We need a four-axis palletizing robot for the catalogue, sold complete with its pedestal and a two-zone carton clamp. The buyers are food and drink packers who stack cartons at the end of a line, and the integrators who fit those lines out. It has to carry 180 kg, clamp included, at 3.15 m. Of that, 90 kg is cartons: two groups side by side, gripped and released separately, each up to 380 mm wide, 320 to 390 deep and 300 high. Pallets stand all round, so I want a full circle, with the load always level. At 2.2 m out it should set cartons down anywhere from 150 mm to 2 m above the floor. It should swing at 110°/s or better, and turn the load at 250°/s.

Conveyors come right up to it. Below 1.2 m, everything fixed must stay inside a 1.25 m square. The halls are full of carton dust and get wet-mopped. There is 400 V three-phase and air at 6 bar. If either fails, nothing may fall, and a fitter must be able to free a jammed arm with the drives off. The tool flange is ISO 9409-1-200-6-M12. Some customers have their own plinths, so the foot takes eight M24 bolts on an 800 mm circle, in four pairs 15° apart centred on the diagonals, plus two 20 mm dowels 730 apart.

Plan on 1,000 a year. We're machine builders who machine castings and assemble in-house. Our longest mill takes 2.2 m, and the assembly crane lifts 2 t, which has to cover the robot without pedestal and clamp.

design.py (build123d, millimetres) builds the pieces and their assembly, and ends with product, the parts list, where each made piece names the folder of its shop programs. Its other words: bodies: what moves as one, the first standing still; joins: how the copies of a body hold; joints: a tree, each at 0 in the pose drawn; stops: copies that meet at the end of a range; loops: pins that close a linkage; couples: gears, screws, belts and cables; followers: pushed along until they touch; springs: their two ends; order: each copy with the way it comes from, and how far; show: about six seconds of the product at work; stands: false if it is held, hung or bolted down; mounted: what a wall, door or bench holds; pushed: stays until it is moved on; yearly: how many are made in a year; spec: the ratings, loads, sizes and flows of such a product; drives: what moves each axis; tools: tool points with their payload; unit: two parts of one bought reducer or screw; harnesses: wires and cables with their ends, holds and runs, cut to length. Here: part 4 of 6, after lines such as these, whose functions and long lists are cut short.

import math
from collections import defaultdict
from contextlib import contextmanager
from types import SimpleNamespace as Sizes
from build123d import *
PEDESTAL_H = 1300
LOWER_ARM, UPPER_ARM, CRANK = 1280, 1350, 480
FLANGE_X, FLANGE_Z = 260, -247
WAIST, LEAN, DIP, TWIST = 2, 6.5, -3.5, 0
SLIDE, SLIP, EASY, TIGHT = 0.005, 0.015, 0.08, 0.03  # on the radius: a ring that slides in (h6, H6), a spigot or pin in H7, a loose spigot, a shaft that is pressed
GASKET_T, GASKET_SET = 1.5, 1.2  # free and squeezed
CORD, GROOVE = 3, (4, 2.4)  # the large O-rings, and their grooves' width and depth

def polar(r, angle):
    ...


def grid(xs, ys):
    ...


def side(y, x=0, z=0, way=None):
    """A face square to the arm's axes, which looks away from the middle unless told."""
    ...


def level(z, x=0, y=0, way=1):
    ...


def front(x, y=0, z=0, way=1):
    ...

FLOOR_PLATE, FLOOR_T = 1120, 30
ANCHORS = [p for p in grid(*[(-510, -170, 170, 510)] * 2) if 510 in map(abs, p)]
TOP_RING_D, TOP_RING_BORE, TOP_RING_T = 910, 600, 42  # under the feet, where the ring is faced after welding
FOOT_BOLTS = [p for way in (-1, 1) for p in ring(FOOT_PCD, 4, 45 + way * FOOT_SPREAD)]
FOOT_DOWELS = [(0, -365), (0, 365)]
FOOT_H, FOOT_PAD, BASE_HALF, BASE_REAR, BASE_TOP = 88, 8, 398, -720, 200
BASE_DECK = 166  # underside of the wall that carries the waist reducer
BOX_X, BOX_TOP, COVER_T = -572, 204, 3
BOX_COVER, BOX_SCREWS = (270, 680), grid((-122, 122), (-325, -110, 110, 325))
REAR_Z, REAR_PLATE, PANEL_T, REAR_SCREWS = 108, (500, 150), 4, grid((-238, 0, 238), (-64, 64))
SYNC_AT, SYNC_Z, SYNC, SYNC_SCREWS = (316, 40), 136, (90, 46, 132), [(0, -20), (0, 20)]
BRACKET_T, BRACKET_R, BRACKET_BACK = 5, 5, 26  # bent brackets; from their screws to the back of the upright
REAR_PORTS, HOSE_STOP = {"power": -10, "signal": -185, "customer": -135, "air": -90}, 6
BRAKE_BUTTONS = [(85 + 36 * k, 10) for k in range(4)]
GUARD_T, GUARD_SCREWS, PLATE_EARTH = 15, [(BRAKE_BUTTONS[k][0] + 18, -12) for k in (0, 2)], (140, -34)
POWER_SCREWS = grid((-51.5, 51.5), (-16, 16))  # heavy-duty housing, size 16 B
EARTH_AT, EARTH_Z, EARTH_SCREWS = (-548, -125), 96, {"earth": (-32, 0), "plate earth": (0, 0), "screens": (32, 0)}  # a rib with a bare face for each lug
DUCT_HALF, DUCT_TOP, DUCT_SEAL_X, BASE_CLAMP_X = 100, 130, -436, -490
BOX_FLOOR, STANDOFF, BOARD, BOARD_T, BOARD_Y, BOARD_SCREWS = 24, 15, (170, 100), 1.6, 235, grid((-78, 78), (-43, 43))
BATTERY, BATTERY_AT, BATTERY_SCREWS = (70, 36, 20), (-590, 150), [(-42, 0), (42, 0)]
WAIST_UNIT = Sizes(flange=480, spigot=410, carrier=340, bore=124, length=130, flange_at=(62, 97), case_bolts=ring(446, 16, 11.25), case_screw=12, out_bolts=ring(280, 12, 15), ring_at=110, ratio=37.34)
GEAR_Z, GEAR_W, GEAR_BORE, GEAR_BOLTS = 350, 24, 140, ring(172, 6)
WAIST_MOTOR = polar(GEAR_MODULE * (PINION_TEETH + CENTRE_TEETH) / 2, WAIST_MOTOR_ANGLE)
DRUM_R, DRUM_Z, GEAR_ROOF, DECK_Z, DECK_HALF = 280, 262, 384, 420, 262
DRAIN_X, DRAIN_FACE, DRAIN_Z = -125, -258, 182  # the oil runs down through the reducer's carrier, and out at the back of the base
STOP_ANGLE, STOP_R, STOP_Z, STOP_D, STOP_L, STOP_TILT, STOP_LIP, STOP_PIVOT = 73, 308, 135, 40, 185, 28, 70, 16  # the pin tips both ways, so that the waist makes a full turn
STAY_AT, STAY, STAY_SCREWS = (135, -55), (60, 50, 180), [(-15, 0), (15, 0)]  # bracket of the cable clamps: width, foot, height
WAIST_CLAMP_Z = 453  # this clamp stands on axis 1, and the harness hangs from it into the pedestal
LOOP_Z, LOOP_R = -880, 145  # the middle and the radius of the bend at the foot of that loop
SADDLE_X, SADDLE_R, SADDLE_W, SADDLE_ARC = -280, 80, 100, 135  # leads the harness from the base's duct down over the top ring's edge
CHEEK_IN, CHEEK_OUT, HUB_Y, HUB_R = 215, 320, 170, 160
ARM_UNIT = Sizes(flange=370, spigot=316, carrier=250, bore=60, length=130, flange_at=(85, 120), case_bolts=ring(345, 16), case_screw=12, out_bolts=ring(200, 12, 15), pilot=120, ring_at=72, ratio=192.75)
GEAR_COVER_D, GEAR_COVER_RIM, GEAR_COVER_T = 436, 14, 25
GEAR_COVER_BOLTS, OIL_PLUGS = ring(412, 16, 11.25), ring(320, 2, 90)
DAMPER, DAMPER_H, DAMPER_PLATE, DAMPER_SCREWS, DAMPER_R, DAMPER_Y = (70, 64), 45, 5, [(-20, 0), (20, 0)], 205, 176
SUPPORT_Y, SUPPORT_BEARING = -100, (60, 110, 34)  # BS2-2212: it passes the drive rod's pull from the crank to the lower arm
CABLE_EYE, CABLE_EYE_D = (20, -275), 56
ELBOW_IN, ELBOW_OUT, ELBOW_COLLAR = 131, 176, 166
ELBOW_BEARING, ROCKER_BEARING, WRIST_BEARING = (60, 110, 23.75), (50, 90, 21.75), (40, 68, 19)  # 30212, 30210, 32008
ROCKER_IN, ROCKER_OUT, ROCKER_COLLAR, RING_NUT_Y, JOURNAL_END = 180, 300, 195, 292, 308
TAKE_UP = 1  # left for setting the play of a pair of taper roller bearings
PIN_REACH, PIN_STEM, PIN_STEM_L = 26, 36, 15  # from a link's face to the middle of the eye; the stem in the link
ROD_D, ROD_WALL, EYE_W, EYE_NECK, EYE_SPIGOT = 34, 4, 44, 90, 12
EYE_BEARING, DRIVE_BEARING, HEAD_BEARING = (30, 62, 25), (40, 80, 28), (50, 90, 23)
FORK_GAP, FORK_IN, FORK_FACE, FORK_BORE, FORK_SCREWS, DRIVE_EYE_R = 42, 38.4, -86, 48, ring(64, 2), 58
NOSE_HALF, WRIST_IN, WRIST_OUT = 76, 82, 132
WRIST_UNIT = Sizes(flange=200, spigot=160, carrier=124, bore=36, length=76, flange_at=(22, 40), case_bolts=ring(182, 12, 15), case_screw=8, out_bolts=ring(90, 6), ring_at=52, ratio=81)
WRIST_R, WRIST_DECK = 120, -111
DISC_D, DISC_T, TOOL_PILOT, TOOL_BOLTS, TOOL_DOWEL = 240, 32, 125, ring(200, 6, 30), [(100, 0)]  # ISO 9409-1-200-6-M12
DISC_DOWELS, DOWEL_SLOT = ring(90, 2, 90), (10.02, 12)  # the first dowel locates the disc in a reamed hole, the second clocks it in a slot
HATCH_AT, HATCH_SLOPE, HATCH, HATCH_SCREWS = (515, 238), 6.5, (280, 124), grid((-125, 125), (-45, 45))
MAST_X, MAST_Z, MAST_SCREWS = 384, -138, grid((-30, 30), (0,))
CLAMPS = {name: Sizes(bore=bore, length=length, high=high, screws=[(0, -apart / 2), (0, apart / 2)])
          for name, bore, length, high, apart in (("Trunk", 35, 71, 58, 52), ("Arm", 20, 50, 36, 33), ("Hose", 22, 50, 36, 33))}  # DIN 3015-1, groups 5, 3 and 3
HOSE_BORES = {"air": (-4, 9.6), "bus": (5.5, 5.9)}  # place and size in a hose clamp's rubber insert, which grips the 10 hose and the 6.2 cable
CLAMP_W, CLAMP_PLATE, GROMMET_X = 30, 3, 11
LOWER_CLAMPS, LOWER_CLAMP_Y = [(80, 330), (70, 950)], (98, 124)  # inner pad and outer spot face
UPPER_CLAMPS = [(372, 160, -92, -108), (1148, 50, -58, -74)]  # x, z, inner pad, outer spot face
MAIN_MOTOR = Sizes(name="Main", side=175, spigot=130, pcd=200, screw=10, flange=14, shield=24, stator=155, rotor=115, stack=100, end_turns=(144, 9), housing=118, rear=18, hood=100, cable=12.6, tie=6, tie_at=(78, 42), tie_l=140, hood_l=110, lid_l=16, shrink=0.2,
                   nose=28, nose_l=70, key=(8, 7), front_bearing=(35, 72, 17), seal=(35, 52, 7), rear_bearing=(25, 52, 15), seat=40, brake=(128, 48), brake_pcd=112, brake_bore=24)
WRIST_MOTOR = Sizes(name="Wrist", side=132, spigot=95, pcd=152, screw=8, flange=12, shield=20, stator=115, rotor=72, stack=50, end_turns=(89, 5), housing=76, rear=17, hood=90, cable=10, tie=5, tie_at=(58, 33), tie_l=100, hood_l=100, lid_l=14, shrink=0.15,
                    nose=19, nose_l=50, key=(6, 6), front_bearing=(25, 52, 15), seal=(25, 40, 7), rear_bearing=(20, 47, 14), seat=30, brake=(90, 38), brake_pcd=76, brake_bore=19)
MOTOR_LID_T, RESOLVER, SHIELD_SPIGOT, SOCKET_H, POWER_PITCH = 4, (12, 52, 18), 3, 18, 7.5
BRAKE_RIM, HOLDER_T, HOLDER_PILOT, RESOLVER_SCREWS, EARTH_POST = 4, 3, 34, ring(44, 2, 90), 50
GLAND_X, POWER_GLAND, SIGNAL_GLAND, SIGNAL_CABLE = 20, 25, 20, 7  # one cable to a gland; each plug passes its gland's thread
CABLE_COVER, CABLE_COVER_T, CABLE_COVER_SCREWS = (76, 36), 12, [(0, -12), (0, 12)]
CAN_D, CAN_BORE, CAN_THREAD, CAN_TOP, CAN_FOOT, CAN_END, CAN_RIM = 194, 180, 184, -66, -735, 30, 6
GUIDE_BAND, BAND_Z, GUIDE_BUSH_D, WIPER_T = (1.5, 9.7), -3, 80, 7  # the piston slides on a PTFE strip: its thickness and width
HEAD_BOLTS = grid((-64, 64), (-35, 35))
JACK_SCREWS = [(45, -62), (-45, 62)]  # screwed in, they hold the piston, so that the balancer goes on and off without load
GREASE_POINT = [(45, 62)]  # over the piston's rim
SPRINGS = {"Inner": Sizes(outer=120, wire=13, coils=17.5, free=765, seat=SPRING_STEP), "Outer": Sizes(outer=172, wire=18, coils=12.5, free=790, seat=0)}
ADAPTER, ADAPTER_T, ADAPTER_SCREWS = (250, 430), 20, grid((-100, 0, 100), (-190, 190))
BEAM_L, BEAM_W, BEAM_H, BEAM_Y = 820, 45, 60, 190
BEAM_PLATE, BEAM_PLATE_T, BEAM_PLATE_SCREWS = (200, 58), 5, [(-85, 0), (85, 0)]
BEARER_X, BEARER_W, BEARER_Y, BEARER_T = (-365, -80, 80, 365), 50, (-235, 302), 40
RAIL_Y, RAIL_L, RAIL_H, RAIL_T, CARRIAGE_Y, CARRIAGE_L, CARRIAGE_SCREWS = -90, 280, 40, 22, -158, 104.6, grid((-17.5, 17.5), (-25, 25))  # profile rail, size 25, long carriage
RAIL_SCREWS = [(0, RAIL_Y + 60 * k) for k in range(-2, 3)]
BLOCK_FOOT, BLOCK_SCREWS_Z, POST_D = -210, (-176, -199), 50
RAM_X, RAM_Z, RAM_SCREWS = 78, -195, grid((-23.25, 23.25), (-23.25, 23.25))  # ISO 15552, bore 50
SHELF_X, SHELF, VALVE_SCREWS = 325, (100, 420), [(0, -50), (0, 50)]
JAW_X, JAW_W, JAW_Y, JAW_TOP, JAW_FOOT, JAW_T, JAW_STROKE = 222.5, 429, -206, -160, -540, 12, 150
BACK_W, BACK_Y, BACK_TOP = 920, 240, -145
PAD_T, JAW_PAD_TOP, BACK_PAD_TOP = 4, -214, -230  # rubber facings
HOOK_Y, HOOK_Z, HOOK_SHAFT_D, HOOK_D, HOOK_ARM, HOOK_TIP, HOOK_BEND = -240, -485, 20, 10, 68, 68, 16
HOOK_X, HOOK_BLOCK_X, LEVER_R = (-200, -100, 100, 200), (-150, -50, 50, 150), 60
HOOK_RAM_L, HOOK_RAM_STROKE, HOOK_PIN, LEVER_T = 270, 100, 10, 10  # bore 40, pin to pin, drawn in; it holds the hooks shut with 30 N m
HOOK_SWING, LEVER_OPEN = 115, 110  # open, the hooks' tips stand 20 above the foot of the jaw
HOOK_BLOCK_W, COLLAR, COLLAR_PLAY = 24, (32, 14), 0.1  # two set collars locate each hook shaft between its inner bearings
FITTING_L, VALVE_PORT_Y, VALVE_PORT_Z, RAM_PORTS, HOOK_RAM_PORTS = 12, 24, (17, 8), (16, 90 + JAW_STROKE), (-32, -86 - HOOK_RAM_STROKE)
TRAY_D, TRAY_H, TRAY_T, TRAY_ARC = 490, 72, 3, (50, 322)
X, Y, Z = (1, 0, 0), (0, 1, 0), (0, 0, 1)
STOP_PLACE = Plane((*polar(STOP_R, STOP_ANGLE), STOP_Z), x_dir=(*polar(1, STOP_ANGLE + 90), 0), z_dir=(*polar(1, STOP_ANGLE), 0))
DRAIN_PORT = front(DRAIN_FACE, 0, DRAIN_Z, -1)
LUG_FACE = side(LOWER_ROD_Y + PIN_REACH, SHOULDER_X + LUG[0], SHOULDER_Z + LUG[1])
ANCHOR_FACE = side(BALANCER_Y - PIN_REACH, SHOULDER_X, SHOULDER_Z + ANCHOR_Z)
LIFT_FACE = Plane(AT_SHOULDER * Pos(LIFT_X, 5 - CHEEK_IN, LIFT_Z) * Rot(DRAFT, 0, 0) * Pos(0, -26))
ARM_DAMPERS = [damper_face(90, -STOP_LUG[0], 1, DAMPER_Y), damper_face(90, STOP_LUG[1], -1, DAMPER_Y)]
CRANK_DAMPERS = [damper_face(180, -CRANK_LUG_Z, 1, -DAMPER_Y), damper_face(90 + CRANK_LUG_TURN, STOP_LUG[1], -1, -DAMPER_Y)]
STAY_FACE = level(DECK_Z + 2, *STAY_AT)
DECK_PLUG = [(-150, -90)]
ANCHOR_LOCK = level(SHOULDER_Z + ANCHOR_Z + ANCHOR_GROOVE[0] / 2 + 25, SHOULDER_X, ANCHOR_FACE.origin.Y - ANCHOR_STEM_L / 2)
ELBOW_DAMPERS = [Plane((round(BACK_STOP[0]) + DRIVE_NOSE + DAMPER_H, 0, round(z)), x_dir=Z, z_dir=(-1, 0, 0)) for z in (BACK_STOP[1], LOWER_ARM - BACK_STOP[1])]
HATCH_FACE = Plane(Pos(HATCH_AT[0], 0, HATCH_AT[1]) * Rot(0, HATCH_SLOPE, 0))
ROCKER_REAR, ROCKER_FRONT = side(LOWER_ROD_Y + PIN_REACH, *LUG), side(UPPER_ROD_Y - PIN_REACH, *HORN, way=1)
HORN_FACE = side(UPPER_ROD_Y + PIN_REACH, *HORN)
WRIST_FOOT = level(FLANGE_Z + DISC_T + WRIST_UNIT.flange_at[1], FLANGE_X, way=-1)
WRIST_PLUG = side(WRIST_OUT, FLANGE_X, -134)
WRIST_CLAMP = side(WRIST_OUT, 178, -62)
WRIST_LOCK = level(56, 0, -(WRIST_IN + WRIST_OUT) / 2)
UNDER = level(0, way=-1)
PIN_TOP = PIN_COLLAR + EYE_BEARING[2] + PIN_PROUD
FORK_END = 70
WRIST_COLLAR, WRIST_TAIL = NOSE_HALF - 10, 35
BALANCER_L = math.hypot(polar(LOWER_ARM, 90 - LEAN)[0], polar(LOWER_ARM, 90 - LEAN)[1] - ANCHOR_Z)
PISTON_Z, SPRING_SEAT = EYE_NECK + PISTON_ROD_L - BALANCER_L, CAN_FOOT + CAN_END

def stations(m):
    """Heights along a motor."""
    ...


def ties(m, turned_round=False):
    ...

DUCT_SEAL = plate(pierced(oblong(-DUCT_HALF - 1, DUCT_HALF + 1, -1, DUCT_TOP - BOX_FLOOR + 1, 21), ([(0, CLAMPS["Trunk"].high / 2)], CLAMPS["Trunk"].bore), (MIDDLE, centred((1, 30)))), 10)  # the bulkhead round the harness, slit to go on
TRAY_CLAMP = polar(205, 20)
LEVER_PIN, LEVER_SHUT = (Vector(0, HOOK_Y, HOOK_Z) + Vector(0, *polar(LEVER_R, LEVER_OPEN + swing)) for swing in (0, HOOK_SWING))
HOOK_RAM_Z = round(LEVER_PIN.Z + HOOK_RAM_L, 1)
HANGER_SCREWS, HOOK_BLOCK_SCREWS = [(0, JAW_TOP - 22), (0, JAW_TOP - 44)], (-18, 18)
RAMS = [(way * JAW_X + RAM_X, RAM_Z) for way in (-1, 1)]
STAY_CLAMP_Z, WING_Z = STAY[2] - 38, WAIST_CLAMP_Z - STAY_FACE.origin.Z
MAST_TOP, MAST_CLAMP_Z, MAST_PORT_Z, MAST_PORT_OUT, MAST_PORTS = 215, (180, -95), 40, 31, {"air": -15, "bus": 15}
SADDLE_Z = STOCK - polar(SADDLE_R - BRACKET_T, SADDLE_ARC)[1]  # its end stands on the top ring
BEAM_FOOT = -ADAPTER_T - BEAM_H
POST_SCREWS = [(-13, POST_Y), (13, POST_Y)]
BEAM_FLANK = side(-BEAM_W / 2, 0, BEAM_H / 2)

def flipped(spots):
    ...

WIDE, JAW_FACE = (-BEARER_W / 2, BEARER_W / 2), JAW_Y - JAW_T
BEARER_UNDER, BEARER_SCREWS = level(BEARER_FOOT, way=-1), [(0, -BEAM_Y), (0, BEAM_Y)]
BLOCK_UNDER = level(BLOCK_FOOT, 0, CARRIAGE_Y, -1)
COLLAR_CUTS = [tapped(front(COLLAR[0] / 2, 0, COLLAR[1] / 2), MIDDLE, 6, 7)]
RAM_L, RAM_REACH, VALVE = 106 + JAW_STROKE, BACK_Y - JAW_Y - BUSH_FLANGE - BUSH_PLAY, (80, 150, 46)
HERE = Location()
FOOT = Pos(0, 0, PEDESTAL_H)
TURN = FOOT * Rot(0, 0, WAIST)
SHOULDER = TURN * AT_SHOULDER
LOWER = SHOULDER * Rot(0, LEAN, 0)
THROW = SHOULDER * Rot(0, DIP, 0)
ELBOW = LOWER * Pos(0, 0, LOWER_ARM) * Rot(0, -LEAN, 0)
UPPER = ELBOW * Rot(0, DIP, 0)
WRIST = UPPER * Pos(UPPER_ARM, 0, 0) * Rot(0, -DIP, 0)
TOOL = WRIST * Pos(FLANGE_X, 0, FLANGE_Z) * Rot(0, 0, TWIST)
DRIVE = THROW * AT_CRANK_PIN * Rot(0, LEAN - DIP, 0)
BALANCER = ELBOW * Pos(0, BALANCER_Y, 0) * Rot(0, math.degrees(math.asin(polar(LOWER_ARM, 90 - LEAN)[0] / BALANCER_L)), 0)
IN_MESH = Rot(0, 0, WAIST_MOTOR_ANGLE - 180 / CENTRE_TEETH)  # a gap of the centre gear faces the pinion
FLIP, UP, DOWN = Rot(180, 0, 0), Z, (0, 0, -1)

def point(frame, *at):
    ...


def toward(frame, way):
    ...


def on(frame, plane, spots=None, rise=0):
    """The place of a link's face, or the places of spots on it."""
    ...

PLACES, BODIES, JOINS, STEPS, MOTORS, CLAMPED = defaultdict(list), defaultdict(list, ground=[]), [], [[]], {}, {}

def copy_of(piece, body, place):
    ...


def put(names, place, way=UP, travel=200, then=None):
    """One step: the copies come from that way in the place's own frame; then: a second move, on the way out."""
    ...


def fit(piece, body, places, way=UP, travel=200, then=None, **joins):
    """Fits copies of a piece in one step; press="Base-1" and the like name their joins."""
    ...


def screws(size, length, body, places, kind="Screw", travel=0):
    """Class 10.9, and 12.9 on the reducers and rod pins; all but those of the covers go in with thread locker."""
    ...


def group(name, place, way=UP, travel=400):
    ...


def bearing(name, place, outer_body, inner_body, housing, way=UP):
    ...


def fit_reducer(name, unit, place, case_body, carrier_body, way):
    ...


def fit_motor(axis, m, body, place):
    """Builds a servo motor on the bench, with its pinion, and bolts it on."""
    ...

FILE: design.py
def fit_clamp(name, kind, body, place, wall, way=X, travel=60, then=None, under=0):
    """Closes a clamp round the harness. With a wall, its screws come from behind that; else from above, through what lies under it."""
    size = CLAMPS[kind]
    top = size.high + CLAMP_PLATE
    clamp = fit(f"{kind} nut clamp" if wall else f"{kind} clamp", body, place, way, travel, then)
    inserts = [copy_of("Hose clamp insert", body, place)] if kind == "Hose" else []
    STEPS[-1][-1]["put"] += inserts
    JOINS.extend([insert, clamp, "clamp"] for insert in inserts)
    length = 5 * math.ceil((wall + top) / 5) if wall else 5 * round((top + under + 9) / 5)
    screw = screws(6, length, body, on(place, level(-wall, way=-1) if wall else level(top), size.screws))
    grips = [(f"{name} {line}", insert, y) for insert in inserts for line, (y, _) in HOSE_BORES.items()] or [(name, clamp, 0)]
    CLAMPED.update({grip: {"by": by, "at": point(place, 0, y, size.high / 2), "along": toward(place, X), "after": screw} for grip, by, y in grips})


def fit_levelling_rod(kind, body, places, pin_bodies):
    """A tube with an eye welded to each end; each eye's neck is along its own x."""
    tube = fit(f"{kind} rod tube", body, on(places[0], front(EYE_NECK)))
    eyes = [fit(f"{kind} rod eye", body, place, (-1, 0, 0), weld=tube) for place in places]
    return [bearing("Rod bearing", place * Pos(0, 0, -EYE_BEARING[2] / 2), body, other, eye) for place, other, eye in zip(places, pin_bodies, eyes)]


def close_pivot(body, place, pin, race, then=None, screw=80):
    JOINS.append([race, pin, "press"])
    cover = fit("Pin cover", body, place * Pos(0, 0, PIN_TOP), travel=14, then=then)
    screws(12, screw, body, place * Pos(0, 0, PIN_TOP + 4.5))
    fit("Screw cap", body, place * Pos(0, 0, PIN_TOP + 17), travel=8, then=then, press=cover)


def fit_pedestal():
    floor = fit("Floor plate", "ground", HERE)
    column = fit("Column", "ground", Pos(0, 0, FLOOR_T), weld=floor)  # MIG fillets
    top = fit("Top ring", "ground", Pos(0, 0, PEDESTAL_H - TOP_RING_T), weld=column)
    fit("Cable saddle", "ground", on(FOOT, side(SADDLE_W / 2, SADDLE_X, SADDLE_Z, -1)), Y, weld=top)
    fit("Anchor bolt", "ground", on(HERE, level(FLOOR_T), ANCHORS))  # they go 170 into the concrete, and are drawn down to the floor only
    fit("Dowel 20x60", "ground", on(FOOT, level(-25), FOOT_DOWELS), press="Top ring-1")


def fit_waist():
    frame = fit("Frame", "frame", TURN)
    fit("Anchor pin", "frame", on(TURN, ANCHOR_FACE), press=frame)  # it goes in chilled
    fit("Set screw M10x25", "frame", on(TURN, ANCHOR_LOCK), travel=40)
    with group("waist gear", TURN, DOWN):
        fit_reducer("Waist", WAIST_UNIT, TURN * Pos(0, 0, BASE_TOP), "frame", ("ground", -WAIST), DOWN)
        fit("Centre gear", "centre gear", TURN * IN_MESH)
        screws(10, 50, "centre gear", on(TURN * IN_MESH, level(GEAR_Z + GEAR_W - 11), GEAR_BOLTS))
    screws(12, 60, "frame", on(TURN, level(DRUM_Z, way=-1), WAIST_UNIT.case_bolts))
    with group("cable sleeve", FOOT, DOWN, 300):
        fit("Cable sleeve", "ground", FOOT)
        fit("Sleeve O-ring", "ground", FOOT * Pos(0, 0, BASE_TOP + 1.25), travel=250, press="Cable sleeve-1")  # it is stretched on
    fit("Sleeve seal", "frame", TURN * Pos(0, 0, DECK_Z - 14), press=frame)
    with group("base", FOOT, DOWN):
        base = fit("Base", "ground", FOOT)
        fit("Dowel 12x40", "ground", FOOT * Pos(100, 0, BASE_TOP - 20), press=base)
        fit("Drain O-ring", "ground", FOOT * Pos(DRAIN_X, 0, BASE_TOP - 1), travel=20)
        fit("Drain coupling", "ground", on(FOOT, DRAIN_PORT), travel=30)
        fit("Stop pin", "stop pin", on(FOOT, STOP_PLACE) * Rot(0, 0, STOP_TILT) * Rot(-90, 0, 0), Vector(Z).rotate(Axis.Y, STOP_TILT))
        fit("Dowel 16x80", "ground", on(FOOT, STOP_PLACE, rise=-40), travel=100, press=base)
    screws(16, 60, "ground", on(FOOT, level(BASE_DECK, way=-1), WAIST_UNIT.out_bolts))
    fit_motor(1, MAIN_MOTOR, "frame", TURN * Pos(*WAIST_MOTOR, DECK_Z) * Rot(0, 0, 90))
    fit("Oil plug", "frame", on(TURN, level(DECK_Z + 2), DECK_PLUG))
    screws(16, 25, "frame", on(TURN, LIFT_FACE), "Bolt")
    fit("Cable stay", "frame", on(TURN, STAY_FACE) * Rot(0, 0, -90) * Pos(-BRACKET_BACK, 0, 0))
    screws(8, 16, "frame", on(TURN, STAY_FACE, STAY_SCREWS, BRACKET_T))


def fit_dampers(body, link, faces):
    for face in faces:
        fit("Damper", body, on(link, face), travel=60)
        screws(6, 16, body, on(link, face, DAMPER_SCREWS, DAMPER_PLATE), travel=70)


def fit_shoulder():
    with group("lower arm and crank", TURN * Rot(0, 35, 0), travel=700):  # slantwise, between the stops of the cheeks
        fit("Lower arm", "lower arm", LOWER)
        fit_dampers("lower arm", LOWER, ARM_DAMPERS + ELBOW_DAMPERS)
        with group("crank", THROW, (0, -1, 0), 200):
            crank = fit("Crank", "crank", THROW)
            JOINS.append([bearing("Support bearing", on(LOWER, side(SUPPORT_Y), rise=-SUPPORT_BEARING[2]), "lower arm", "crank", None, DOWN), crank, "press"])
            fit_dampers("crank", THROW, CRANK_DAMPERS)
    for axis, way, body, angle in ((2, 1, "lower arm", LEAN), (3, -1, "crank", DIP)):
        unit, face = on(SHOULDER, side(way * HUB_Y)), on(SHOULDER, side(way * CHEEK_OUT)) * Rot(0, 0, 90 + 90 * way)
        fit_reducer("Arm", ARM_UNIT, unit, "frame", (body, way * angle), UP)
        screws(12, 60, "frame", on(unit, level(ARM_UNIT.flange_at[1]), ARM_UNIT.case_bolts))
        screws(16, 160, body, on(unit * Rot(0, 0, way * angle), level(ARM_UNIT.length), ARM_UNIT.out_bolts))
        with group(f"gear cover {axis}", face):
            fit("Gear cover", "frame", face)
            fit("Cover O-ring", "frame", face * Pos(0, 0, GROOVE[1] / 2), DOWN)
        screws(10, 30, "frame", on(face, level(GEAR_COVER_RIM), GEAR_COVER_BOLTS))
        fit("Oil plug", "frame", on(face, level(GEAR_COVER_RIM), OIL_PLUGS[:1]))
        fit("Drain coupling", "frame", on(face, level(GEAR_COVER_RIM), OIL_PLUGS[1:]))
        fit_motor(axis, MAIN_MOTOR, "frame", face * Pos(0, 0, GEAR_COVER_T))


def fit_elbow():
    arm = put([copy_of("Upper arm", "upper arm", UPPER)], LOWER, travel=400)[0]
    shaft = fit("Elbow shaft", "lower arm", on(ELBOW, side(0, way=1)), DOWN, 620, press="Lower arm-1")
    for way in (-1, 1):
        fit("Elbow inner seal", "upper arm", on(UPPER, side(way * ELBOW_IN), rise=9) * FLIP, DOWN, press=arm)
        JOINS.append([bearing("Elbow bearing", on(UPPER, side(way * ELBOW_COLLAR), rise=-ELBOW_BEARING[2]), "upper arm", "lower arm", arm), shaft, "press"])
        fit("Setting nut", "lower arm", on(ELBOW, side(way * ELBOW_COLLAR)), glue=shaft)  # the two centre the arm and set its play; thread locker
        fit("Elbow outer seal", "upper arm", on(UPPER, side(way * ELBOW_COLLAR), rise=1), press=arm)
    with group("drive rod", DRIVE, (-1, 0, 0)):
        link = fit("Drive rod", "drive rod", DRIVE)
        for z, body in ((0, "crank"), (LOWER_ARM, "upper arm")):
            bearing("Drive bearing", on(DRIVE, side(0, 0, z, 1), rise=-DRIVE_BEARING[2] / 2), "drive rod", body, link)
    for body, link in (("crank", THROW), ("upper arm", UPPER)):
        pin = on(link, side(0, -CRANK, way=1))
        fit("Thrust washer", body, [on(link, side(way * 35.2, -CRANK)) for way in (-1, 1)], (-1, 0, 0))
        fit("Fork pin", body, pin, DOWN)
        screws(6, 16, body, on(link, side(FORK_FACE, -CRANK), FORK_SCREWS))
        fit("Fork sleeve", body, pin, travel=90)
        screws(8, 20, body, pin * Pos(0, 0, FORK_END - 5), "Button screw")


def fit_wrist():
    for way in (-1, 1):
        JOINS.append([bearing("Wrist bearing", on(WRIST, side(way * WRIST_COLLAR), rise=-WRIST_BEARING[2]), "upper arm", "wrist", "Upper arm-1"), "Wrist shaft-1", "press"])
        fit("Wrist seal", "upper arm", on(WRIST, side(way * WRIST_COLLAR), rise=1), press="Upper arm-1")
    with group("wrist", WRIST, X):
        fit("Wrist housing", "wrist", WRIST)
        fit_reducer("Wrist", WRIST_UNIT, WRIST * Pos(FLANGE_X, 0, FLANGE_Z + DISC_T), "wrist", ("tool", TWIST), DOWN)
        screws(8, 35, "wrist", on(WRIST, WRIST_FOOT, WRIST_UNIT.case_bolts, WRIST_UNIT.flange_at[1] - WRIST_UNIT.flange_at[0]))
        fit("Dowel 10x30", "tool", on(TOOL, level(DISC_T - 15), DISC_DOWELS), DOWN, press="Wrist reducer carrier-1")
        fit("Turning disc", "tool", TOOL, DOWN)
        screws(12, 30, "tool", on(TOOL, UNDER, WRIST_UNIT.out_bolts, -21))
        fit_motor(4, WRIST_MOTOR, "wrist", WRIST * Pos(FLANGE_X, 0, WRIST_DECK) * Rot(0, 0, 180))
        fit("Oil plug", "wrist", on(WRIST, WRIST_PLUG))
        fit("Oil plug", "tool", on(TOOL, UNDER, rise=-DISC_T), travel=60)  # the drain
        fit("Hose mast", "wrist", WRIST * Plane((MAST_X + BRACKET_T, 0, MAST_TOP), x_dir=DOWN, z_dir=(-1, 0, 0)).location, DOWN)
        screws(8, 16, "wrist", on(WRIST, front(MAST_X, 0, MAST_Z), MAST_SCREWS, BRACKET_T))
    pivot = on(WRIST, side(0, way=1))
    fit("Wrist shaft", "wrist", pivot, DOWN, 300, press="Wrist housing-1")
    fit("Set screw M10x25", "wrist", on(WRIST, WRIST_LOCK, rise=TIGHT - 6), travel=40)
    fit("Wrist sleeve", "wrist", pivot)
    fit("Wrist ring nut", "wrist", pivot * Pos(0, 0, WRIST_OUT + TAKE_UP))


def fit_linkage():
    horn, nose, lug, tail = on(WRIST, HORN_FACE), on(ELBOW, ROCKER_FRONT), on(TURN, LUG_FACE), on(ELBOW, ROCKER_REAR)
    eye = lambda face, angle: face * Pos(0, 0, PIN_REACH) * Rot(0, 0, angle)
    horn_pin = fit("Rod pin", "wrist", horn)
    with group("upper rod", horn):
        horn_race, nose_race = fit_levelling_rod("Upper", "upper rod", [eye(horn, 180 - DIP), eye(nose, DIP)], ["wrist", "rocker"])
        nose_pin = fit("Rod pin", "rocker", nose, DOWN)
    close_pivot("wrist", horn, horn_pin, horn_race)
    right = on(ELBOW, side(0, way=-1))
    with group("rocker", right):
        rocker = fit("Rocker", "rocker", ELBOW)
        bearing("Rocker bearing", right * Pos(0, 0, ROCKER_COLLAR + ROCKER_BEARING[2]) * FLIP, "rocker", "lower arm", rocker)
        fit("Rocker seal", "rocker", right * Pos(0, 0, ROCKER_IN + 10.8) * FLIP, press=rocker)
        bearing("Rocker bearing", right * Pos(0, 0, RING_NUT_Y - ROCKER_BEARING[2]), "rocker", "lower arm", rocker)
    JOINS.extend([f"Rocker bearing inner ring-{k}", "Elbow shaft-1", "press"] for k in (1, 2))
    fit("Elbow ring nut", "lower arm", right * Pos(0, 0, RING_NUT_Y))
    fit("Elbow cap", "rocker", right * Pos(0, 0, ROCKER_OUT), press=rocker)
    close_pivot("rocker", nose, nose_pin, nose_race, (0, -150, 0))
    lug_pin, tail_pin = fit("Rod pin", "frame", lug), fit("Rod pin", "rocker", tail)
    with group("lower rod", lug):
        lug_race, tail_race = fit_levelling_rod("Lower", "lower rod", [eye(lug, 90 - LEAN), eye(tail, -90 - LEAN)], ["frame", "rocker"])
    close_pivot("frame", lug, lug_pin, lug_race)
    close_pivot("rocker", tail, tail_pin, tail_race)


def fit_balancer():
    anchor, left = on(TURN, ANCHOR_FACE), on(ELBOW, side(0, way=1))
    fit("Journal spacer", "lower arm", left)
    with group("balancer", left):
        foot = on(BALANCER, side(0, 0, -BALANCER_L, 1)) * Rot(0, 0, -90)
        stem = fit("Piston rod", "piston", BALANCER * Pos(0, 0, EYE_NECK - BALANCER_L))
        eye_end = fit("Lower rod eye", "piston", foot, (-1, 0, 0), weld=stem)
        race = bearing("Rod bearing", foot * Pos(0, 0, -EYE_BEARING[2] / 2), "piston", "frame", eye_end)
        with group("can base", BALANCER, travel=700):
            end = fit("Can base", "can", BALANCER * Pos(0, 0, CAN_FOOT))
            fit("Guide bush", "can", BALANCER * Pos(0, 0, CAN_FOOT), press=end)
            fit("Rod wiper", "can", BALANCER * Pos(0, 0, CAN_FOOT - WIPER_T), DOWN, press=end)
        fit("Spring mandrel", "can", BALANCER * Pos(0, 0, SPRING_SEAT), travel=700)
        for name, spring in SPRINGS.items():  # greased
            fit(f"{name} spring", "can", BALANCER * Pos(0, 0, SPRING_SEAT + spring.seat), travel=700)
        fit("Spring sleeve", "piston", BALANCER * Pos(0, 0, PISTON_Z) * FLIP, DOWN, 400)
        fit("Piston", "piston", BALANCER * Pos(0, 0, PISTON_Z), glue=stem)  # screwed on while a press holds the springs; thread locker here and in the can
        STEPS[-1].append({"put": [copy_of("Guide band", "piston", BALANCER * Pos(0, 0, PISTON_Z + BAND_Z))], "in_place": "wound"})  # cut from the roll, and laid round its groove
        can = fit("Can", "can", BALANCER, travel=700, glue=end)
        fit("Can lid", "can", BALANCER * Pos(0, 0, CAN_TOP) * FLIP, DOWN, glue=can)
        screws(12, 30, "can", on(BALANCER, level(CAN_TOP), JACK_SCREWS), "Set screw")
        fit("Grease nipple", "can", on(BALANCER, level(CAN_TOP), GREASE_POINT), travel=20)
        head = fit("Balancer head", "can", BALANCER)
        screws(12, 35, "can", on(BALANCER, level(CAN_TOP + 17), HEAD_BOLTS))
        fit("Head seal", "can", left * Pos(0, 0, RING_NUT_Y - HEAD_BEARING[2] - 1) * FLIP, press=head)
        bearing("Head bearing", left * Pos(0, 0, RING_NUT_Y - HEAD_BEARING[2]), "can", "lower arm", head)
    fit("Elbow ring nut", "lower arm", left * Pos(0, 0, RING_NUT_Y))
    fit("Elbow cap", "can", left * Pos(0, 0, ROCKER_OUT), press=head)
    close_pivot("frame", anchor, "Anchor pin-1", race, screw=25)


def fit_electrics():
    for name, y in (("Measurement board", BOARD_Y), ("Brake board", -BOARD_Y)):
        floor = on(FOOT, level(BOX_FLOOR, BOX_X, y))
        fit("Standoff", "ground", on(floor, Plane.XY, BOARD_SCREWS))
        fit(name, "ground", floor * Pos(0, 0, STANDOFF))
        screws(4, 8, "ground", on(floor, level(STANDOFF + BOARD_T), BOARD_SCREWS))
    fit("Battery pack", "ground", on(FOOT, level(BOX_FLOOR, *BATTERY_AT)))
    screws(4, 8, "ground", on(FOOT, level(BOX_FLOOR + 2, *BATTERY_AT), BATTERY_SCREWS))
    fit("Earth screw 6", "ground", on(FOOT, level(EARTH_Z, *EARTH_AT), EARTH_SCREWS.values()))
    fit("Panel gasket", "ground", REAR * Pos(0, 0, -PANEL_T - GASKET_SET))
    with group("connector plate", REAR):
        fit("Connector plate", "ground", REAR * Pos(0, 0, -PANEL_T))
        fit("Power socket", "ground", REAR * Pos(REAR_PORTS["power"], 0))
        screws(4, 8, "ground", on(REAR, level(4, REAR_PORTS["power"]), POWER_SCREWS))
        for name, port in (("Signal socket", "signal"), ("Customer socket", "customer"), ("Air coupling", "air")):
            fit(name, "ground", REAR * Pos(REAR_PORTS[port], 0))
            fit("Panel nut M20", "ground", REAR * Pos(REAR_PORTS[port], 0, -PANEL_T) * FLIP)
        fit("Brake button", "ground", on(REAR, Plane.XY, BRAKE_BUTTONS))
        fit("Panel nut M16", "ground", [place * FLIP for place in on(REAR, level(-PANEL_T), BRAKE_BUTTONS)])
        fit("Button guard", "ground", REAR)
        screws(4, 20, "ground", on(REAR, level(GUARD_T), GUARD_SCREWS))
        fit("Earth screw 6", "ground", REAR * Pos(*PLATE_EARTH, -PANEL_T) * FLIP)
    screws(6, 12, "ground", on(REAR, Plane.XY, REAR_SCREWS))
    fit("Sync plate", "ground", FOOT * Pos(SYNC_AT[0] - BRACKET_BACK, SYNC_AT[1], SYNC_Z), X)
    screws(6, 12, "ground", on(FOOT, level(SYNC_Z, *SYNC_AT), SYNC_SCREWS, BRACKET_T))

def hold_harness():
    """The harness is drawn in with the clamps of the arms on it; their screws go in from outside."""
    fit("Duct seal", "ground", on(FOOT, front(DUCT_SEAL_X, 0, BOX_FLOOR), rise=-DUCT_SEAL.t / 2), DOWN, 45, (0, 250, 0), press="Base-1")  # a soft sealant fills the slit and the harness
    fit_clamp("base", "Trunk", "ground", TRUNK_LOW, 0, UP, 250)
    fit_clamp("waist", "Trunk", "frame", TRUNK_UPRIGHT, BRACKET_T, X, 60, (0, -250, 0))
    fit_clamp("frame", "Trunk", "frame", TRUNK_HIGH, BRACKET_T, X, 500)
    for place in GROMMETS.values():
        fit("Grommet", "frame", place, travel=60, press="Frame-1")
    for k, (place, then) in enumerate(zip(LOWER_HOLDS, ((-400, 0, 0), (30, 260, 0))), 1):
        fit_clamp(f"arm {k}", "Arm", "lower arm", place, LOWER_CLAMP_Y[1] - LOWER_CLAMP_Y[0], UP, 78, then)
    for k, (place, (_, _, inner, outer), lift, then) in enumerate(zip(UPPER_HOLDS, UPPER_CLAMPS, (72, 38), ((286, -156, 0), (-640, -100, 0))), 3):
        fit_clamp(f"arm {k}", "Arm", "upper arm", place, inner - outer, UP, lift, then)
    fit_clamp("wrist", "Arm", "wrist", WRIST_HOLD, 0, UP)
    with group("tool sockets", WRIST, X):
        fit("Socket bracket", "wrist", WRIST * Plane((MAST_X + BRACKET_T, 0, MAST_PORT_Z), x_dir=UP, z_dir=X).location)
        for name, port in (("Air coupling", "air"), ("Bus feed-through", "bus")):
            fit(name, "wrist", MAST_SOCKETS[port], travel=40)
            fit("Panel nut M20", "wrist", MAST_SOCKETS[port] * Pos(0, 0, -BRACKET_T) * FLIP, travel=40)
    fit_clamp("mast top", "Hose", "wrist", MAST_HOLDS[0] * Pos(0, 0, BRACKET_T), 0, UP, under=BRACKET_T)


def fit_jaw(k, zone):
    jaw, hooks, shaft_at = f"jaw {k}", f"hooks {k}", zone * Pos(0, HOOK_Y, HOOK_Z)
    ram_at, raised = zone * Pos(0, LEVER_PIN.Y, HOOK_RAM_Z), shaft_at * Rot(90 - HOOK_SWING, 0, 0)
    collars = [on(shaft_at, front(way * (HOOK_BLOCK_X[2] - HOOK_BLOCK_W / 2 - COLLAR_PLAY - COLLAR[1]), way=way)) * Rot(0, 0, 90 + 90 * way) for way in (-1, 1)]
    fit("Rod bush", jaw, on(zone, side(JAW_FACE, RAM_X, RAM_Z, 1)), DOWN, 60)
    with group(jaw, zone, (0, -1, 0)):
        plate_ = fit("Jaw plate", jaw, on(zone, side(JAW_Y)))
        fit("Jaw pad", jaw, on(zone, side(JAW_Y + PAD_T)), DOWN, glue=plate_)
        with group(hooks, zone, (0, -1, 0)):
            shaft = fit("Hook shaft", hooks, raised)
            fit("Hook lever", hooks, on(shaft_at, front(-LEVER_T / 2)) * Rot(0, 0, LEVER_OPEN), travel=250, weld=shaft)  # TIG
            for place in collars:
                fit("Set collar", hooks, place, travel=250)
            for x in sorted(HOOK_X + HOOK_BLOCK_X, key=abs):
                if x in HOOK_X:
                    fit("Hook", hooks, raised * Pos(x, 0, 0), (0, -1, 0), glue=shaft)  # screwed in, with thread locker
                else:
                    fit("Hook bearing", jaw, zone * Pos(x, 0, 0), (math.copysign(1, x), 0, 0))
        screws(5, 45, jaw, on(zone, side(JAW_FACE - 38, 0, HOOK_Z), grid(HOOK_BLOCK_X, HOOK_BLOCK_SCREWS)))
        screws(6, 8, hooks, [on(place, COLLAR_CUTS[0].plane, rise=HOOK_SHAFT_D / 2 + 8 - COLLAR[0] / 2) for place in collars], "Set screw")
        fit("Cylinder hanger", jaw, zone, (0, -1, 0))
        screws(6, 25, jaw, on(zone, side(JAW_Y, way=1), flipped(HANGER_SCREWS)), "Button screw")
        put([copy_of("Hook cylinder", f"hook cylinder {k}", HOOK_RAM_PLACES[k - 1]), copy_of("Hook cylinder rod", f"hook rod {k}", zone * Pos(LEVER_PIN) * Pos(0, 0, HOOK_RAM_L))], zone, (0, -1, 0))
        for name, body, place, grip in (("Hanger pin", jaw, on(ram_at, front(15)), 30), ("Clevis pin", f"hook rod {k}", on(zone * Pos(LEVER_PIN), front(10)), 20)):
            pin = fit(name, body, place, travel=50)
            fit("E-clip", body, place * Pos(0, 0, -grip - 1.02), (-1, 0, 0), 20, snap=pin)
    screws(8, 25, jaw, on(zone, side(JAW_FACE), grid([x - JAW_X for x in BEARER_X[2:]], BLOCK_SCREWS_Z)), "Button screw")
    fit("Washer M16", jaw, on(zone, side(JAW_FACE, RAM_X, RAM_Z)))
    fit("Rod nut", jaw, on(zone, side(JAW_FACE - 3, RAM_X, RAM_Z)))


def fit_gripper():
    fit("Centring ring", "tool", TOOL, DOWN)
    with group("adapter", TOOL, DOWN):
        adapter = fit("Adapter plate", "tool", TOOL * Pos(0, 0, -ADAPTER_T))
        fit("Dowel 12x24", "tool", on(TOOL, level(-12), TOOL_DOWEL), press=adapter)
        with group("hose tray", TOOL):
            floor = fit("Tray floor", "tool", TOOL)
            fit("Tray band", "tool", TOOL * Pos(0, 0, TRAY_T) * Rot(0, 0, TRAY_ARC[0]), weld=floor)  # TIG stitches
    screws(12, 35, "tool", on(TOOL, level(-ADAPTER_T, way=-1), TOOL_BOLTS))
    with group("gripper", TOOL, DOWN):
        beams = [TOOL * Rot(0, 0, turn) * Pos(0, -BEAM_Y, BEAM_FOOT) for turn in (0, 180)]
        fit("Beam", "tool", beams, DOWN)
        for beam in beams:
            fit("Beam plate", "tool", on(beam, BEAM_FLANK))
            screws(6, 16, "tool", on(beam, BEAM_FLANK, BEAM_PLATE_SCREWS, BEAM_PLATE_T))
        for k, way in enumerate((-1, 1), 1):
            shelf = TOOL * Pos(way * SHELF_X, 0, -ADAPTER_T)
            with group(f"valves {k}", shelf):
                fit("Valve shelf", "tool", shelf)
                fit("Valve terminal", "tool", VALVES[k - 1])
                screws(6, 12, "tool", on(shelf, UNDER, VALVE_SCREWS))
            screws(8, 16, "tool", on(shelf, level(COVER_T), BEARER_SCREWS))
        for k, x in enumerate(BEARER_X):
            at, jaw = TOOL * Pos(x, 0, 0), f"jaw {1 + k // 2}"
            fit("Bearer", "tool", at, DOWN)
            screws(8, 45, "tool", on(at, BEARER_UNDER, BEARER_SCREWS, -9))
            put([copy_of("Rail", "tool", at), copy_of("Carriage", jaw, at)], at, DOWN)
            screws(6, 25, "tool", on(at, BEARER_UNDER, flipped(RAIL_SCREWS[2:]), RAIL_T - 9))
            screws(6, 25, "tool", on(at, BEARER_UNDER, flipped(RAIL_SCREWS[:2]), RAIL_T - 9))
            STEPS[-1][-1]["aside"] = {f"Carriage-{k + 1}": toward(TOOL, (0, 90, 0))}
            fit("Jaw block", jaw, at, DOWN)
            screws(6, 40, jaw, on(at, BLOCK_UNDER, CARRIAGE_SCREWS, -17))
            fit("Post", "tool", at, DOWN)
            screws(8, 55, "tool", on(at, level(BEAM_FOOT), POST_SCREWS))
        fit("Back plate", "tool", on(TOOL, side(BACK_Y + JAW_T, way=-1)), travel=30, then=(0, -200, 0))
        fit("Back pad", "tool", on(TOOL, side(BACK_Y, way=-1)), travel=30, then=(0, -200, 0), glue="Back plate-1")
        screws(8, 25, "tool", on(TOOL, side(BACK_Y, way=-1), grid(BEARER_X, BLOCK_SCREWS_Z)), "Button screw")
        for k, (place, (x, z)) in enumerate(zip(RAM_PLACES, RAMS), 1):
            put([copy_of("Clamp cylinder", "tool", place), copy_of("Clamp cylinder rod", f"jaw {k}", place)], place)
            screws(8, 20, "tool", on(TOOL, side(BACK_Y + JAW_T, x, z), RAM_SCREWS))
        for k, zone in enumerate(ZONES, 1):
            fit_jaw(k, zone)
    for way in (-1, 1):
        fit("Button screw M8x35", "tool", on(TOOL, level(TRAY_T), [(x, y) for x, y in ADAPTER_SCREWS if way * y > 0]), travel=115, then=(0, way * 250, 0))
    fit_clamp("mast foot", "Hose", "wrist", MAST_HOLDS[1], 0, UP)
    fit_clamp("tray", "Hose", "tool", TRAY_HOLD, 0, UP)


def close_covers():
    for motor in MOTORS.values():
        m, top = motor.sizes, motor.place * Pos(0, 0, stations(motor.sizes).lid)
        fit(f"{m.name} lid gasket", motor.body, top, travel=25)
        fit(f"{m.name} motor lid", motor.body, top * Pos(0, 0, GASKET_SET), travel=25)
        screws(m.tie, m.lid_l, motor.body, on(top, level(GASKET_SET + MOTOR_LID_T), ties(m, True)))
    fit("Hatch cover", "upper arm", on(UPPER, HATCH_FACE))
    screws(6, 12, "upper arm", on(UPPER, HATCH_FACE, HATCH_SCREWS, COVER_T), "Button screw")
    top = on(FOOT, level(BOX_TOP, BOX_X))
    fit("Box gasket", "ground", top)
    fit("Box cover", "ground", top * Pos(0, 0, GASKET_SET))
    screws(6, 12, "ground", on(top, level(GASKET_SET + COVER_T), BOX_SCREWS))


# Cable clamps stand on these places, with the cables along their x.
REAR = on(FOOT, front(BASE_REAR - PANEL_T - GASKET_SET, 0, REAR_Z, -1))
TRUNK_LOW = FOOT * Pos(BASE_CLAMP_X, 0, BOX_FLOOR)
TRUNK_UPRIGHT = on(TURN, side(STAY_AT[1] + BRACKET_BACK, 0, WAIST_CLAMP_Z, 1)) * Rot(0, 0, -90)
TRUNK_HIGH = on(TURN, side(STAY_AT[1] + BRACKET_BACK, STAY_AT[0], STAY_FACE.origin.Z + STAY_CLAMP_Z, 1))
LOWER_HOLDS = [on(LOWER, side(LOWER_CLAMP_Y[0], x, z, -1)) * Rot(0, 0, 90) for x, z in LOWER_CLAMPS]
UPPER_HOLDS = [on(UPPER, side(y, x, z, 1)) for x, z, y, _ in UPPER_CLAMPS]
WRIST_HOLD = on(WRIST, WRIST_CLAMP)
MAST_HOLDS = [on(WRIST, front(MAST_X + BRACKET_T, 0, z)) * Rot(0, 0, -90) for z in MAST_CLAMP_Z]
TRAY_HOLD = TOOL * Pos(*TRAY_CLAMP, TRAY_T) * Rot(0, 0, 110)
ZONES = [TOOL * Pos(way * JAW_X, 0, 0) for way in (-1, 1)]
GROMMETS = {axis: on(SHOULDER, side(way * 270, *CABLE_EYE)) * Rot(0, 0, 90 + 90 * way) for axis, way in ((2, 1), (3, -1))}
MAST_SOCKETS = {port: on(WRIST, level(MAST_PORT_Z, MAST_X + BRACKET_T + MAST_PORT_OUT, y, -1)) for port, y in MAST_PORTS.items()}
VALVES = [TOOL * Pos(way * SHELF_X, 0, COVER_T - ADAPTER_T) * Rot(0, 0, 90 - 90 * way) for way in (-1, 1)]
RAM_PLACES = [on(TOOL, side(BACK_Y, x, z, -1)) for x, z in RAMS]
HOOK_RAM_PLACES = [zone * Pos(0, LEVER_PIN.Y, HOOK_RAM_Z) * Rot(0, 0, turn) for zone, turn in zip(ZONES, (180, 0))]

fit_pedestal()
with group("robot", FOOT, travel=1200):  # the harness's loop goes down into the pedestal first
    fit_waist()
    fit_shoulder()
    fit_elbow()
    fit_wrist()
    fit_linkage()
    fit_electrics()
    hold_harness()
    fit_balancer()
for spot in FOOT_BOLTS:
    fit("Washer M24", "ground", FOOT * Pos(*spot, FOOT_H), travel=145, then=(0, spot[1], 0))
    fit("Bolt M24x130", "ground", FOOT * Pos(*spot, FOOT_H + 4), travel=140, then=(0, spot[1], 0))
fit_gripper()
close_covers()


# ================================================================ wiring and air
# The cabinet holds the four servo drives, the brake contact and the two-channel stop circuit, which cuts the drives and drops the brakes; the robot works in a fenced cell.
# Its 24 V 7 Ah battery feeds the brake buttons, through contactors that pass it on only while the windings of motors 2 and 3 are shorted.
# Power socket:    400 V from each drive, 19 A to motors 1 to 3 (4 x 3.3), 6 A to motor 4 (4 x 1.5); earth to each motor, the base and the connector plate;
#                  24 V 3.6 A from the brake contact, and 24 V 1 A for the buttons, to the brake board, which feeds each brake through a pair (2 x 1.25) in its motor's cable.
# Signal socket:   24 V 0.3 A and RS-422 to the measurement board, which excites and reads each resolver and thermistor (4 pairs of 0.25); a 3.6 V battery keeps it counting turns.
# Screens:         those of the motor cables end in the EMC glands and on the base's earth rib, those of the resolver cables in their glands and on the measurement board's earth.
# Customer socket: 24 V 0.3 A and the field bus to the two valve terminals (4 x 0.5), which switch the valves and read the reed switches.
# Air coupling:    6 bar through a 10 mm hose to the valve terminals, and 6 mm hoses to the cylinders.
PHASES = {"U": "brown", "V": "black", "W": "grey"}
WINDINGS = {"EXC_P": "white", "EXC_N": "brown", "SIN{}_P": "green", "SIN{}_N": "yellow", "COS{}_P": "grey", "COS{}_N": "pink", "PTC{}": "blue", "GND": "red", "SCREEN": "black"}
TOOL_CLAMPS, BREAKOUT = ("mast foot", "tray"), 45
LENGTHS = {
    "main stator > main fork": 84, "main fork > power": 75, "main fork > signal": 75, "main brake > power": 60, "main earth > power": 62, "main resolver > signal": 45,
    "wrist stator > wrist fork": 86, "wrist fork > power": 55, "wrist fork > signal": 55, "wrist brake > power": 43, "wrist earth > power": 36, "wrist resolver > signal": 45,
    "socket > link": 105, "battery > backup": 90, "plate > plate earth": 250, "button 1 > buttons": 180, "button 2 > buttons": 150, "button 3 > buttons": 125, "button 4 > buttons": 120,
    "power > jackets": 160, "power > brake supply": 355, "power > earth": 195, "brakes > jackets": 210, "screens > jackets": 150, "jackets > base": 70, "customer > base": 280, "air > base": 270, "resolvers > base": 230,
    **{f"{use} {axis} > {use}s": length for use, lengths in (("resolver", (170, 165, 170, 185)), ("brake", (170, 170, 180, 205))) for axis, length in enumerate(lengths, 1)},
    "base > waist": 3150, "waist > frame": 200, "frame > arm 1": 760, "arm 1 > arm 2": 625, "arm 2 > arm 3": 825, "arm 3 > arm 4": 815, "arm 4 > wrist": 530,
    "frame > power gland 1": 425, "frame > signal gland 1": 395, "wrist > power gland 4": 315, "wrist > signal gland 4": 350,
    **{name: 395 for use in ("power", "signal") for axis in GROMMETS for name in (f"frame > {use} eye {axis}", f"{use} eye {axis} > {use} gland {axis}")},
    **{f"{use} gland {axis} > {use} {axis}": lengths[axis == 4] for use, lengths in (("power", (83, 61)), ("signal", (89, 67))) for axis in MOTORS},
    "wrist > mast top": 640, "mast top air > mast air": 140, "mast top bus > mast bus": 85, "tool air > mast foot air": 135, "tool bus > mast foot bus": 85,
    **{f"{clamp} > {clamp} {port}": BREAKOUT + 0.5 for clamp in ("mast top", *TOOL_CLAMPS) for port in MAST_PORTS},
    "mast foot > tray": 1240, "tray air > valve air": 455, "tray bus > valve bus": 395, "air out > air in": 945, "bus out > bus in": 800,
    "valve 1 > shut": 230, "valve 1 > open": 320, "valve 1 > reed": 240, "valve 1 > in": 490, "valve 1 > out": 685,
    "valve 2 > shut": 185, "valve 2 > open": 290, "valve 2 > reed": 230, "valve 2 > in": 490, "valve 2 > out": 685,
}
COVERS = {**dict.fromkeys(("resolvers > base", "brakes > jackets", "arm 1 > arm 2", "arm 3 > arm 4"), "ties"), **dict.fromkeys(("arm 4 > wrist", "wrist > mast top", "mast foot > tray"), "braid")}


def end(copy, by, frame, at, out, row=None, **more):
    return {"on": copy, "by": by, "at": point(frame, *at), "out": toward(frame, out), **({"row": toward(frame, row)} if row else {}), **more}


def hold(copy, frame, at, along):
    return {**({"by": copy} if copy else {}), "at": point(frame, *at), "along": toward(frame, along)}


def breakout(clamp, way, body):
    """Where hose and cable leave their braid, on one side of a hose clamp."""
    return {**hold(None, clamp, (way * BREAKOUT, 0, CLAMPS["Hose"].high / 2), X), "body": body}


def run(start, stop, frame=None, *led):
    """A free length between two ends or holds, led along points of a link."""
    name = f"{start} > {stop}"
    return {"via": [start, LENGTHS[name], *[point(frame, *p) for p in led], stop], **({"cover": COVERS[name]} if name in COVERS else {})}


def hose(start, stop, d):
    return {"kind": "blue PU hose", "d": d, "from": start, "to": stop}


def single(name, after, ends, cable, frame, *led):
    return {"name": name, "after": after, "ends": ends, "runs": [run(*ends, frame, *led)], "cables": [{**cable, **dict(zip(("from", "to"), ends))}]}


def feedback(axis):
    """Net, pin and colour of each core between a motor and the measurement board."""
    return [(net.format(axis), pin, colour) for pin, (net, colour) in enumerate(WINDINGS.items(), 1)]


def motor_amps(axis):
    return (6, 0.75) if axis == 4 else (19, 0.92)


def motor_leads(axis, motor):
    """Stator, brake and resolver come with their wires, which go into the spring terminals, or are soldered to the signal pins, of the motor's socket."""
    m, at, place = motor.sizes, stations(motor.sizes), motor.place
    amps, brake_amps = motor_amps(axis)
    stator, brake, earth, resolver, fork = (f"{m.name.lower()} {what}" for what in ("stator", "brake", "earth", "resolver", "fork"))
    outlet = at.rotor + m.stack + (m.end_turns[1] if 2 * at.lead < m.end_turns[0] else 0)
    pins = lambda way, row: end(motor.socket, "spring" if way > 0 else "solder", place, (way * GLAND_X, 9, at.gland + 4.5 * row), Y, X, pitch=POWER_PITCH if way > 0 else 3)
    return [
        {"name": f"Stator {axis} leads", "after": motor.socket,
         "ends": {stator: end(motor.stator, "lead", place, (0, at.lead, outlet), Z, X, pitch=1), "power": pins(1, 1), "signal": pins(-1, 1)},
         "holds": {fork: {**hold(None, place, (0, at.lead, at.resolver + 6), Z), "body": motor.body}}, "runs": [run(stator, fork), run(fork, "power"), run(fork, "signal")],
         "wires": [*[[f"{phase}{axis}", f"{stator}.{pin}", f"power.{pin}", f"{0.75 if axis == 4 else 2.5} mm2 {colour} PTFE 600 V", amps] for pin, (phase, colour) in enumerate(PHASES.items(), 1)],
                   *[[net, f"{stator}.{pin - 3}", f"signal.{pin}", f"AWG26 {colour} PTFE", 0.01] for net, pin, colour in feedback(axis)[6:]]]},
        {"name": f"Brake {axis} leads", "after": motor.socket, "runs": [run(brake, "power"), run(earth, "power")],
         "ends": {brake: end(motor.brake, "lead", place, (GLAND_X - 6, m.brake[0] * 0.42, at.holder), Z, X), "power": pins(1, -1),
                  earth: end(motor.earth, "ring M4", place, (*at.earth, at.rim + EARTH_POST), (*polar(1, 145), 0), Z)},
         "wires": [["PE", f"{earth}.1", "power.4", f"{1.5 if axis == 4 else 2.5} mm2 green-yellow PTFE"], [f"BRAKE{axis}", f"{brake}.1", "power.5", "AWG22 red PTFE", brake_amps], ["GND", f"{brake}.2", "power.6", "AWG22 blue PTFE", brake_amps]]},
        {"name": f"Resolver {axis} leads", "after": motor.socket, "runs": [run(resolver, "signal")],
         "ends": {resolver: end(motor.resolver, "lead", place, (*polar(RESOLVER[1] / 2, 75), at.resolver + 13), (*polar(1, 75), 0), Z, pitch=1), "signal": pins(-1, -1)},
         "wires": [[net, f"{resolver}.{pin}", f"signal.{pin}", f"AWG26 {colour} PTFE", 0.05] for net, pin, colour in feedback(axis)[:6]]},
    ]


BUS_CABLE = {"kind": "4x0.5 screened robot cable", "d": 6.2, "cores": [[net, str(pin), str(pin), colour, amps] for pin, (net, colour, amps) in enumerate((("+24V_TOOL", "brown", 0.3), ("BUS_A", "white", 0.05), ("0V_TOOL", "blue", 0.3), ("BUS_B", "black", 0.05)), 1)]}


def valve_end(k, what, way):
    """The air or bus port at a valve terminal's inlet (-1) or outlet (1)."""
    x, by = {"air": (20, "fitting"), "bus": (-20, "M12 4")}[what]
    return end(f"Valve terminal-{k}", by, VALVES[k - 1], (x, way * (VALVE[1] / 2 + FITTING_L), VALVE_PORT_Z[0]), (0, way, 0))


def mast_end(port, way):
    """The robot's side (-1) or the gripper's side (1) of a socket on the mast."""
    copy, by, mouths = {"air": ("Air coupling-2", "fitting", (-HOSE_STOP, HOSE_STOP)), "bus": ("Bus feed-through-1", "M12 4", (-20, 16))}[port]
    return end(copy, by, MAST_SOCKETS[port], (0, 0, mouths[way > 0]), (0, 0, way))


def earth_end(name, out):
    k = list(EARTH_SCREWS).index(name)
    return end(f"Earth screw 6-{k + 1}", "ring M6", FOOT * Pos(*EARTH_AT, EARTH_Z), (*EARTH_SCREWS[name], 0), out, Z)


def robot_harness():
    """From the base to the motors and the mast. Its torsion cables hang loose along axis 1 for 1.3 m, and twist there by 140 degrees a metre at most."""
    contacts = {str(k + 1): point(REAR, REAR_PORTS["power"] + 8 * (k // 4 - 2), 7 * (k % 4 - 1.5), -22) for k in range(20)}
    ends = {
        "power": end("Power socket-1", "ferrule", REAR, (REAR_PORTS["power"], 0, -22), DOWN, X, pins=contacts, amps=40),
        "customer": end("Customer socket-1", "solder", REAR, (REAR_PORTS["customer"], 0, -20), DOWN, X),
        "air": end("Air coupling-1", "fitting", REAR, (REAR_PORTS["air"], 0, -HOSE_STOP), DOWN),
        "jackets": {"by": "strip", "at": point(TRUNK_LOW, -70, 0, CLAMPS["Trunk"].high / 2), "along": [-1, 0, 0]},
        "earth": earth_end("earth", Y), "screens": earth_end("screens", Y), "brake supply": {"board": "Brake board-1", "ref": "J5"},
        **{f"mast {port}": {**mast_end(port, -1), "after": "@tool sockets"} for port in MAST_PORTS},
    }
    holds = {"resolvers": hold(None, FOOT, (-590, 150, 135), (0, -1, -0.15)), "brakes": hold(None, FOOT, (-625, -150, 135), (0, 1, -0.15)),
             "mast top": breakout(MAST_HOLDS[0] * Pos(0, 0, BRACKET_T), -1, "wrist"), **{name: clamp for name, clamp in CLAMPED.items() if not name.startswith(TOOL_CLAMPS)}}
    saddle = [(SADDLE_X + x, 0, SADDLE_Z + z) for x, z in (polar(SADDLE_R + 21, angle) for angle in (90, 60, 30, 0))]
    bend = [(x - LOOP_R, 0, LOOP_Z + z) for x, z in (polar(LOOP_R, angle) for angle in range(180, 361, 45))]
    runs = [
        run("power", "jackets"), run("brakes", "jackets"), run("screens", "jackets"), run("jackets", "base"), run("customer", "base"), run("air", "base"), run("resolvers", "base"),
        run("power", "brake supply", FOOT, (-630, -40, 140), (-540, -160, 135)), run("power", "earth"),
        run("base", "waist", FOOT, *saddle, *bend, *[(0, 0, z) for z in (LOOP_Z / 2, 0, GEAR_Z)]), run("waist", "frame"),
        run("frame", "arm 1", SHOULDER, (-30, 0, -215), (50, 0, -100), (75, 10, 60), (95, 50, 200)), run("arm 1", "arm 2"),
        run("arm 2", "arm 3", ELBOW, (30, 55, -220), (40, 15, -120), (70, -10, 10), (150, -40, 120), (260, -65, 165)), run("arm 3", "arm 4", UPPER, (650, -40, 140), (900, -36, 105)),
        run("arm 4", "wrist", UPPER, (1215, -5, 44), (1245, 65, 34), (1290, 155, 10), (1380, 185, -35)),
        run("wrist", "mast top", WRIST, (300, 152, -45), (365, 150, 60), (385, 135, 250), (408, 62, 295)),
        *[run(*stretch) for port in MAST_PORTS for stretch in (("mast top", f"mast top {port}"), (f"mast top {port}", f"mast {port}"))],
    ]
    cables, wires = [hose("air", "mast air", 10), {**BUS_CABLE, "from": "customer", "to": "mast bus"}], []
    for axis, motor in MOTORS.items():
        m, (amps, brake_amps), mm2 = motor.sizes, motor_amps(axis), 1.5 if axis == 4 else 3.3
        for use, way, plug, gland in (("power", 1, "Mega-Fit 2x3", motor.glands[0]), ("signal", -1, "Micro-Fit 2x5", motor.glands[1])):
            x, z = way * GLAND_X, stations(m).gland
            ends[f"{use} {axis}"] = end(motor.socket, plug, motor.place, (x, -9, z), (0, -1, 0), X, fitted_in_place=True)
            holds[f"{use} gland {axis}"] = hold(gland, motor.place, (x, -m.side / 2 - CABLE_COVER_T - 6, z), Y)
            source, *led = {1: ("frame", TURN, (235, 55 + x / 3, 585), (215, 140 + x, 640)), 4: ("wrist", WRIST, (270 - x, 180, -30), (285 - x, 200, 36), (265 - x, 152, 73))}.get(axis, (f"{use} eye {axis}",))
            if axis in GROMMETS:
                holds[source] = {**hold(f"Grommet-{axis - 1}", GROMMETS[axis], (way * GROMMET_X, 0, 13), Z), "after": f"Grommet-{axis - 1}"}
                runs.append(run("frame", source, GROMMETS[axis], (way * GROMMET_X, 0, -90)))
            runs += [run(source, f"{use} gland {axis}", *led), run(f"{use} gland {axis}", f"{use} {axis}")]
        for use, board in (("resolver", "Measurement board-1"), ("brake", "Brake board-1")):
            ends[f"{use} {axis}"] = {"board": board, "ref": f"J{axis}", "keyed": "numbered sleeves"}
            runs.append(run(f"{use} {axis}", f"{use}s"))
        cores = [*[(f"{phase}{axis}", colour, amps) for phase, colour in PHASES.items()], ("PE", "green-yellow", 0), (f"BRAKE{axis}", "red 1.25 mm2", brake_amps), ("GND", "blue 1.25 mm2", brake_amps)]
        cables += [
            {"kind": f"6x{mm2} screened PTFE torsion robot cable 600 V", "d": m.cable, "from": "jackets", "to": f"power {axis}", "cores": [[net, str(6 * axis - 6 + pin), str(pin), *core] for pin, (net, *core) in enumerate(cores, 1)]},
            {"kind": "9x0.25 screened twisted-pair torsion robot cable", "d": SIGNAL_CABLE, "from": f"resolver {axis}", "to": f"signal {axis}", "cores": [[net, str(pin), str(pin), colour, 0.05] for net, pin, colour in feedback(axis)]},
        ]
        wires += [[net, f"jackets.{6 * axis - 6 + pin}", f"power.{4 * axis - 4 + pin}", f"{mm2} mm2 {colour} PTFE 600 V", load] for pin, (net, colour, load) in enumerate(cores[:4], 1)]
        wires += [[net, f"jackets.{6 * axis - 2 + pin}", f"brake {axis}.{pin}", f"{colour} PTFE", load] for pin, (net, colour, load) in enumerate(cores[4:], 1)]
    wires += [[net, f"power.{16 + pin}", f"brake supply.{pin}", f"1 mm2 {colour}", amps] for pin, (net, colour, amps) in enumerate((("+24V_BRAKE", "red", 1), ("GND", "blue", 3.6), ("LIFT", "orange", 3.6)), 1)]
    wires += [["PE", "power.20", "earth.1", "4 mm2 green-yellow"], ["PE", "jackets.25", "screens.1", "4 mm2 green-yellow"]]
    return {"name": "Robot harness", "after": "@connector plate", "ends": ends, "holds": holds, "runs": runs, "wires": wires, "cables": cables}


def tool_harness():
    """From the mast to the gripper, in a hairpin that rolls round the tray."""
    hairpin = [(*polar(r, angle), z) for r, angle, z in ((155, 8, 70), (142, 35, 25), (138, 70, 18), (140, 120, 18), (182, 145, 18), (226, 125, 18), (226, 100, 18), (226, 75, 18), (218, 50, 20))]
    runs = [*[run(f"tool {port}", f"mast foot {port}") for port in MAST_PORTS], *[run(clamp, f"{clamp} {port}") for clamp in TOOL_CLAMPS for port in MAST_PORTS], run("mast foot", "tray", TOOL, *hairpin),
            run("tray air", "valve air", TOOL, (222, -30, 25), (235, -140, 25), (300, -195, 8), (345, -140, 0)), run("tray bus", "valve bus", TOOL, (210, -30, 32), (215, -140, 42), (265, -190, 25), (305, -155, 2))]
    return {"name": "Tool harness", "after": "@gripper", "ends": {**{f"tool {port}": mast_end(port, 1) for port in MAST_PORTS}, **{f"valve {port}": valve_end(2, port, -1) for port in MAST_PORTS}},
            "holds": {"mast foot": breakout(MAST_HOLDS[1], 1, "wrist"), "tray": breakout(TRAY_HOLD, 1, "tool"), **{name: clamp for name, clamp in CLAMPED.items() if name.startswith(TOOL_CLAMPS)}},
            "runs": runs, "cables": [hose("tool air", "valve air", 10), {**BUS_CABLE, "from": "tool bus", "to": "valve bus"}]}
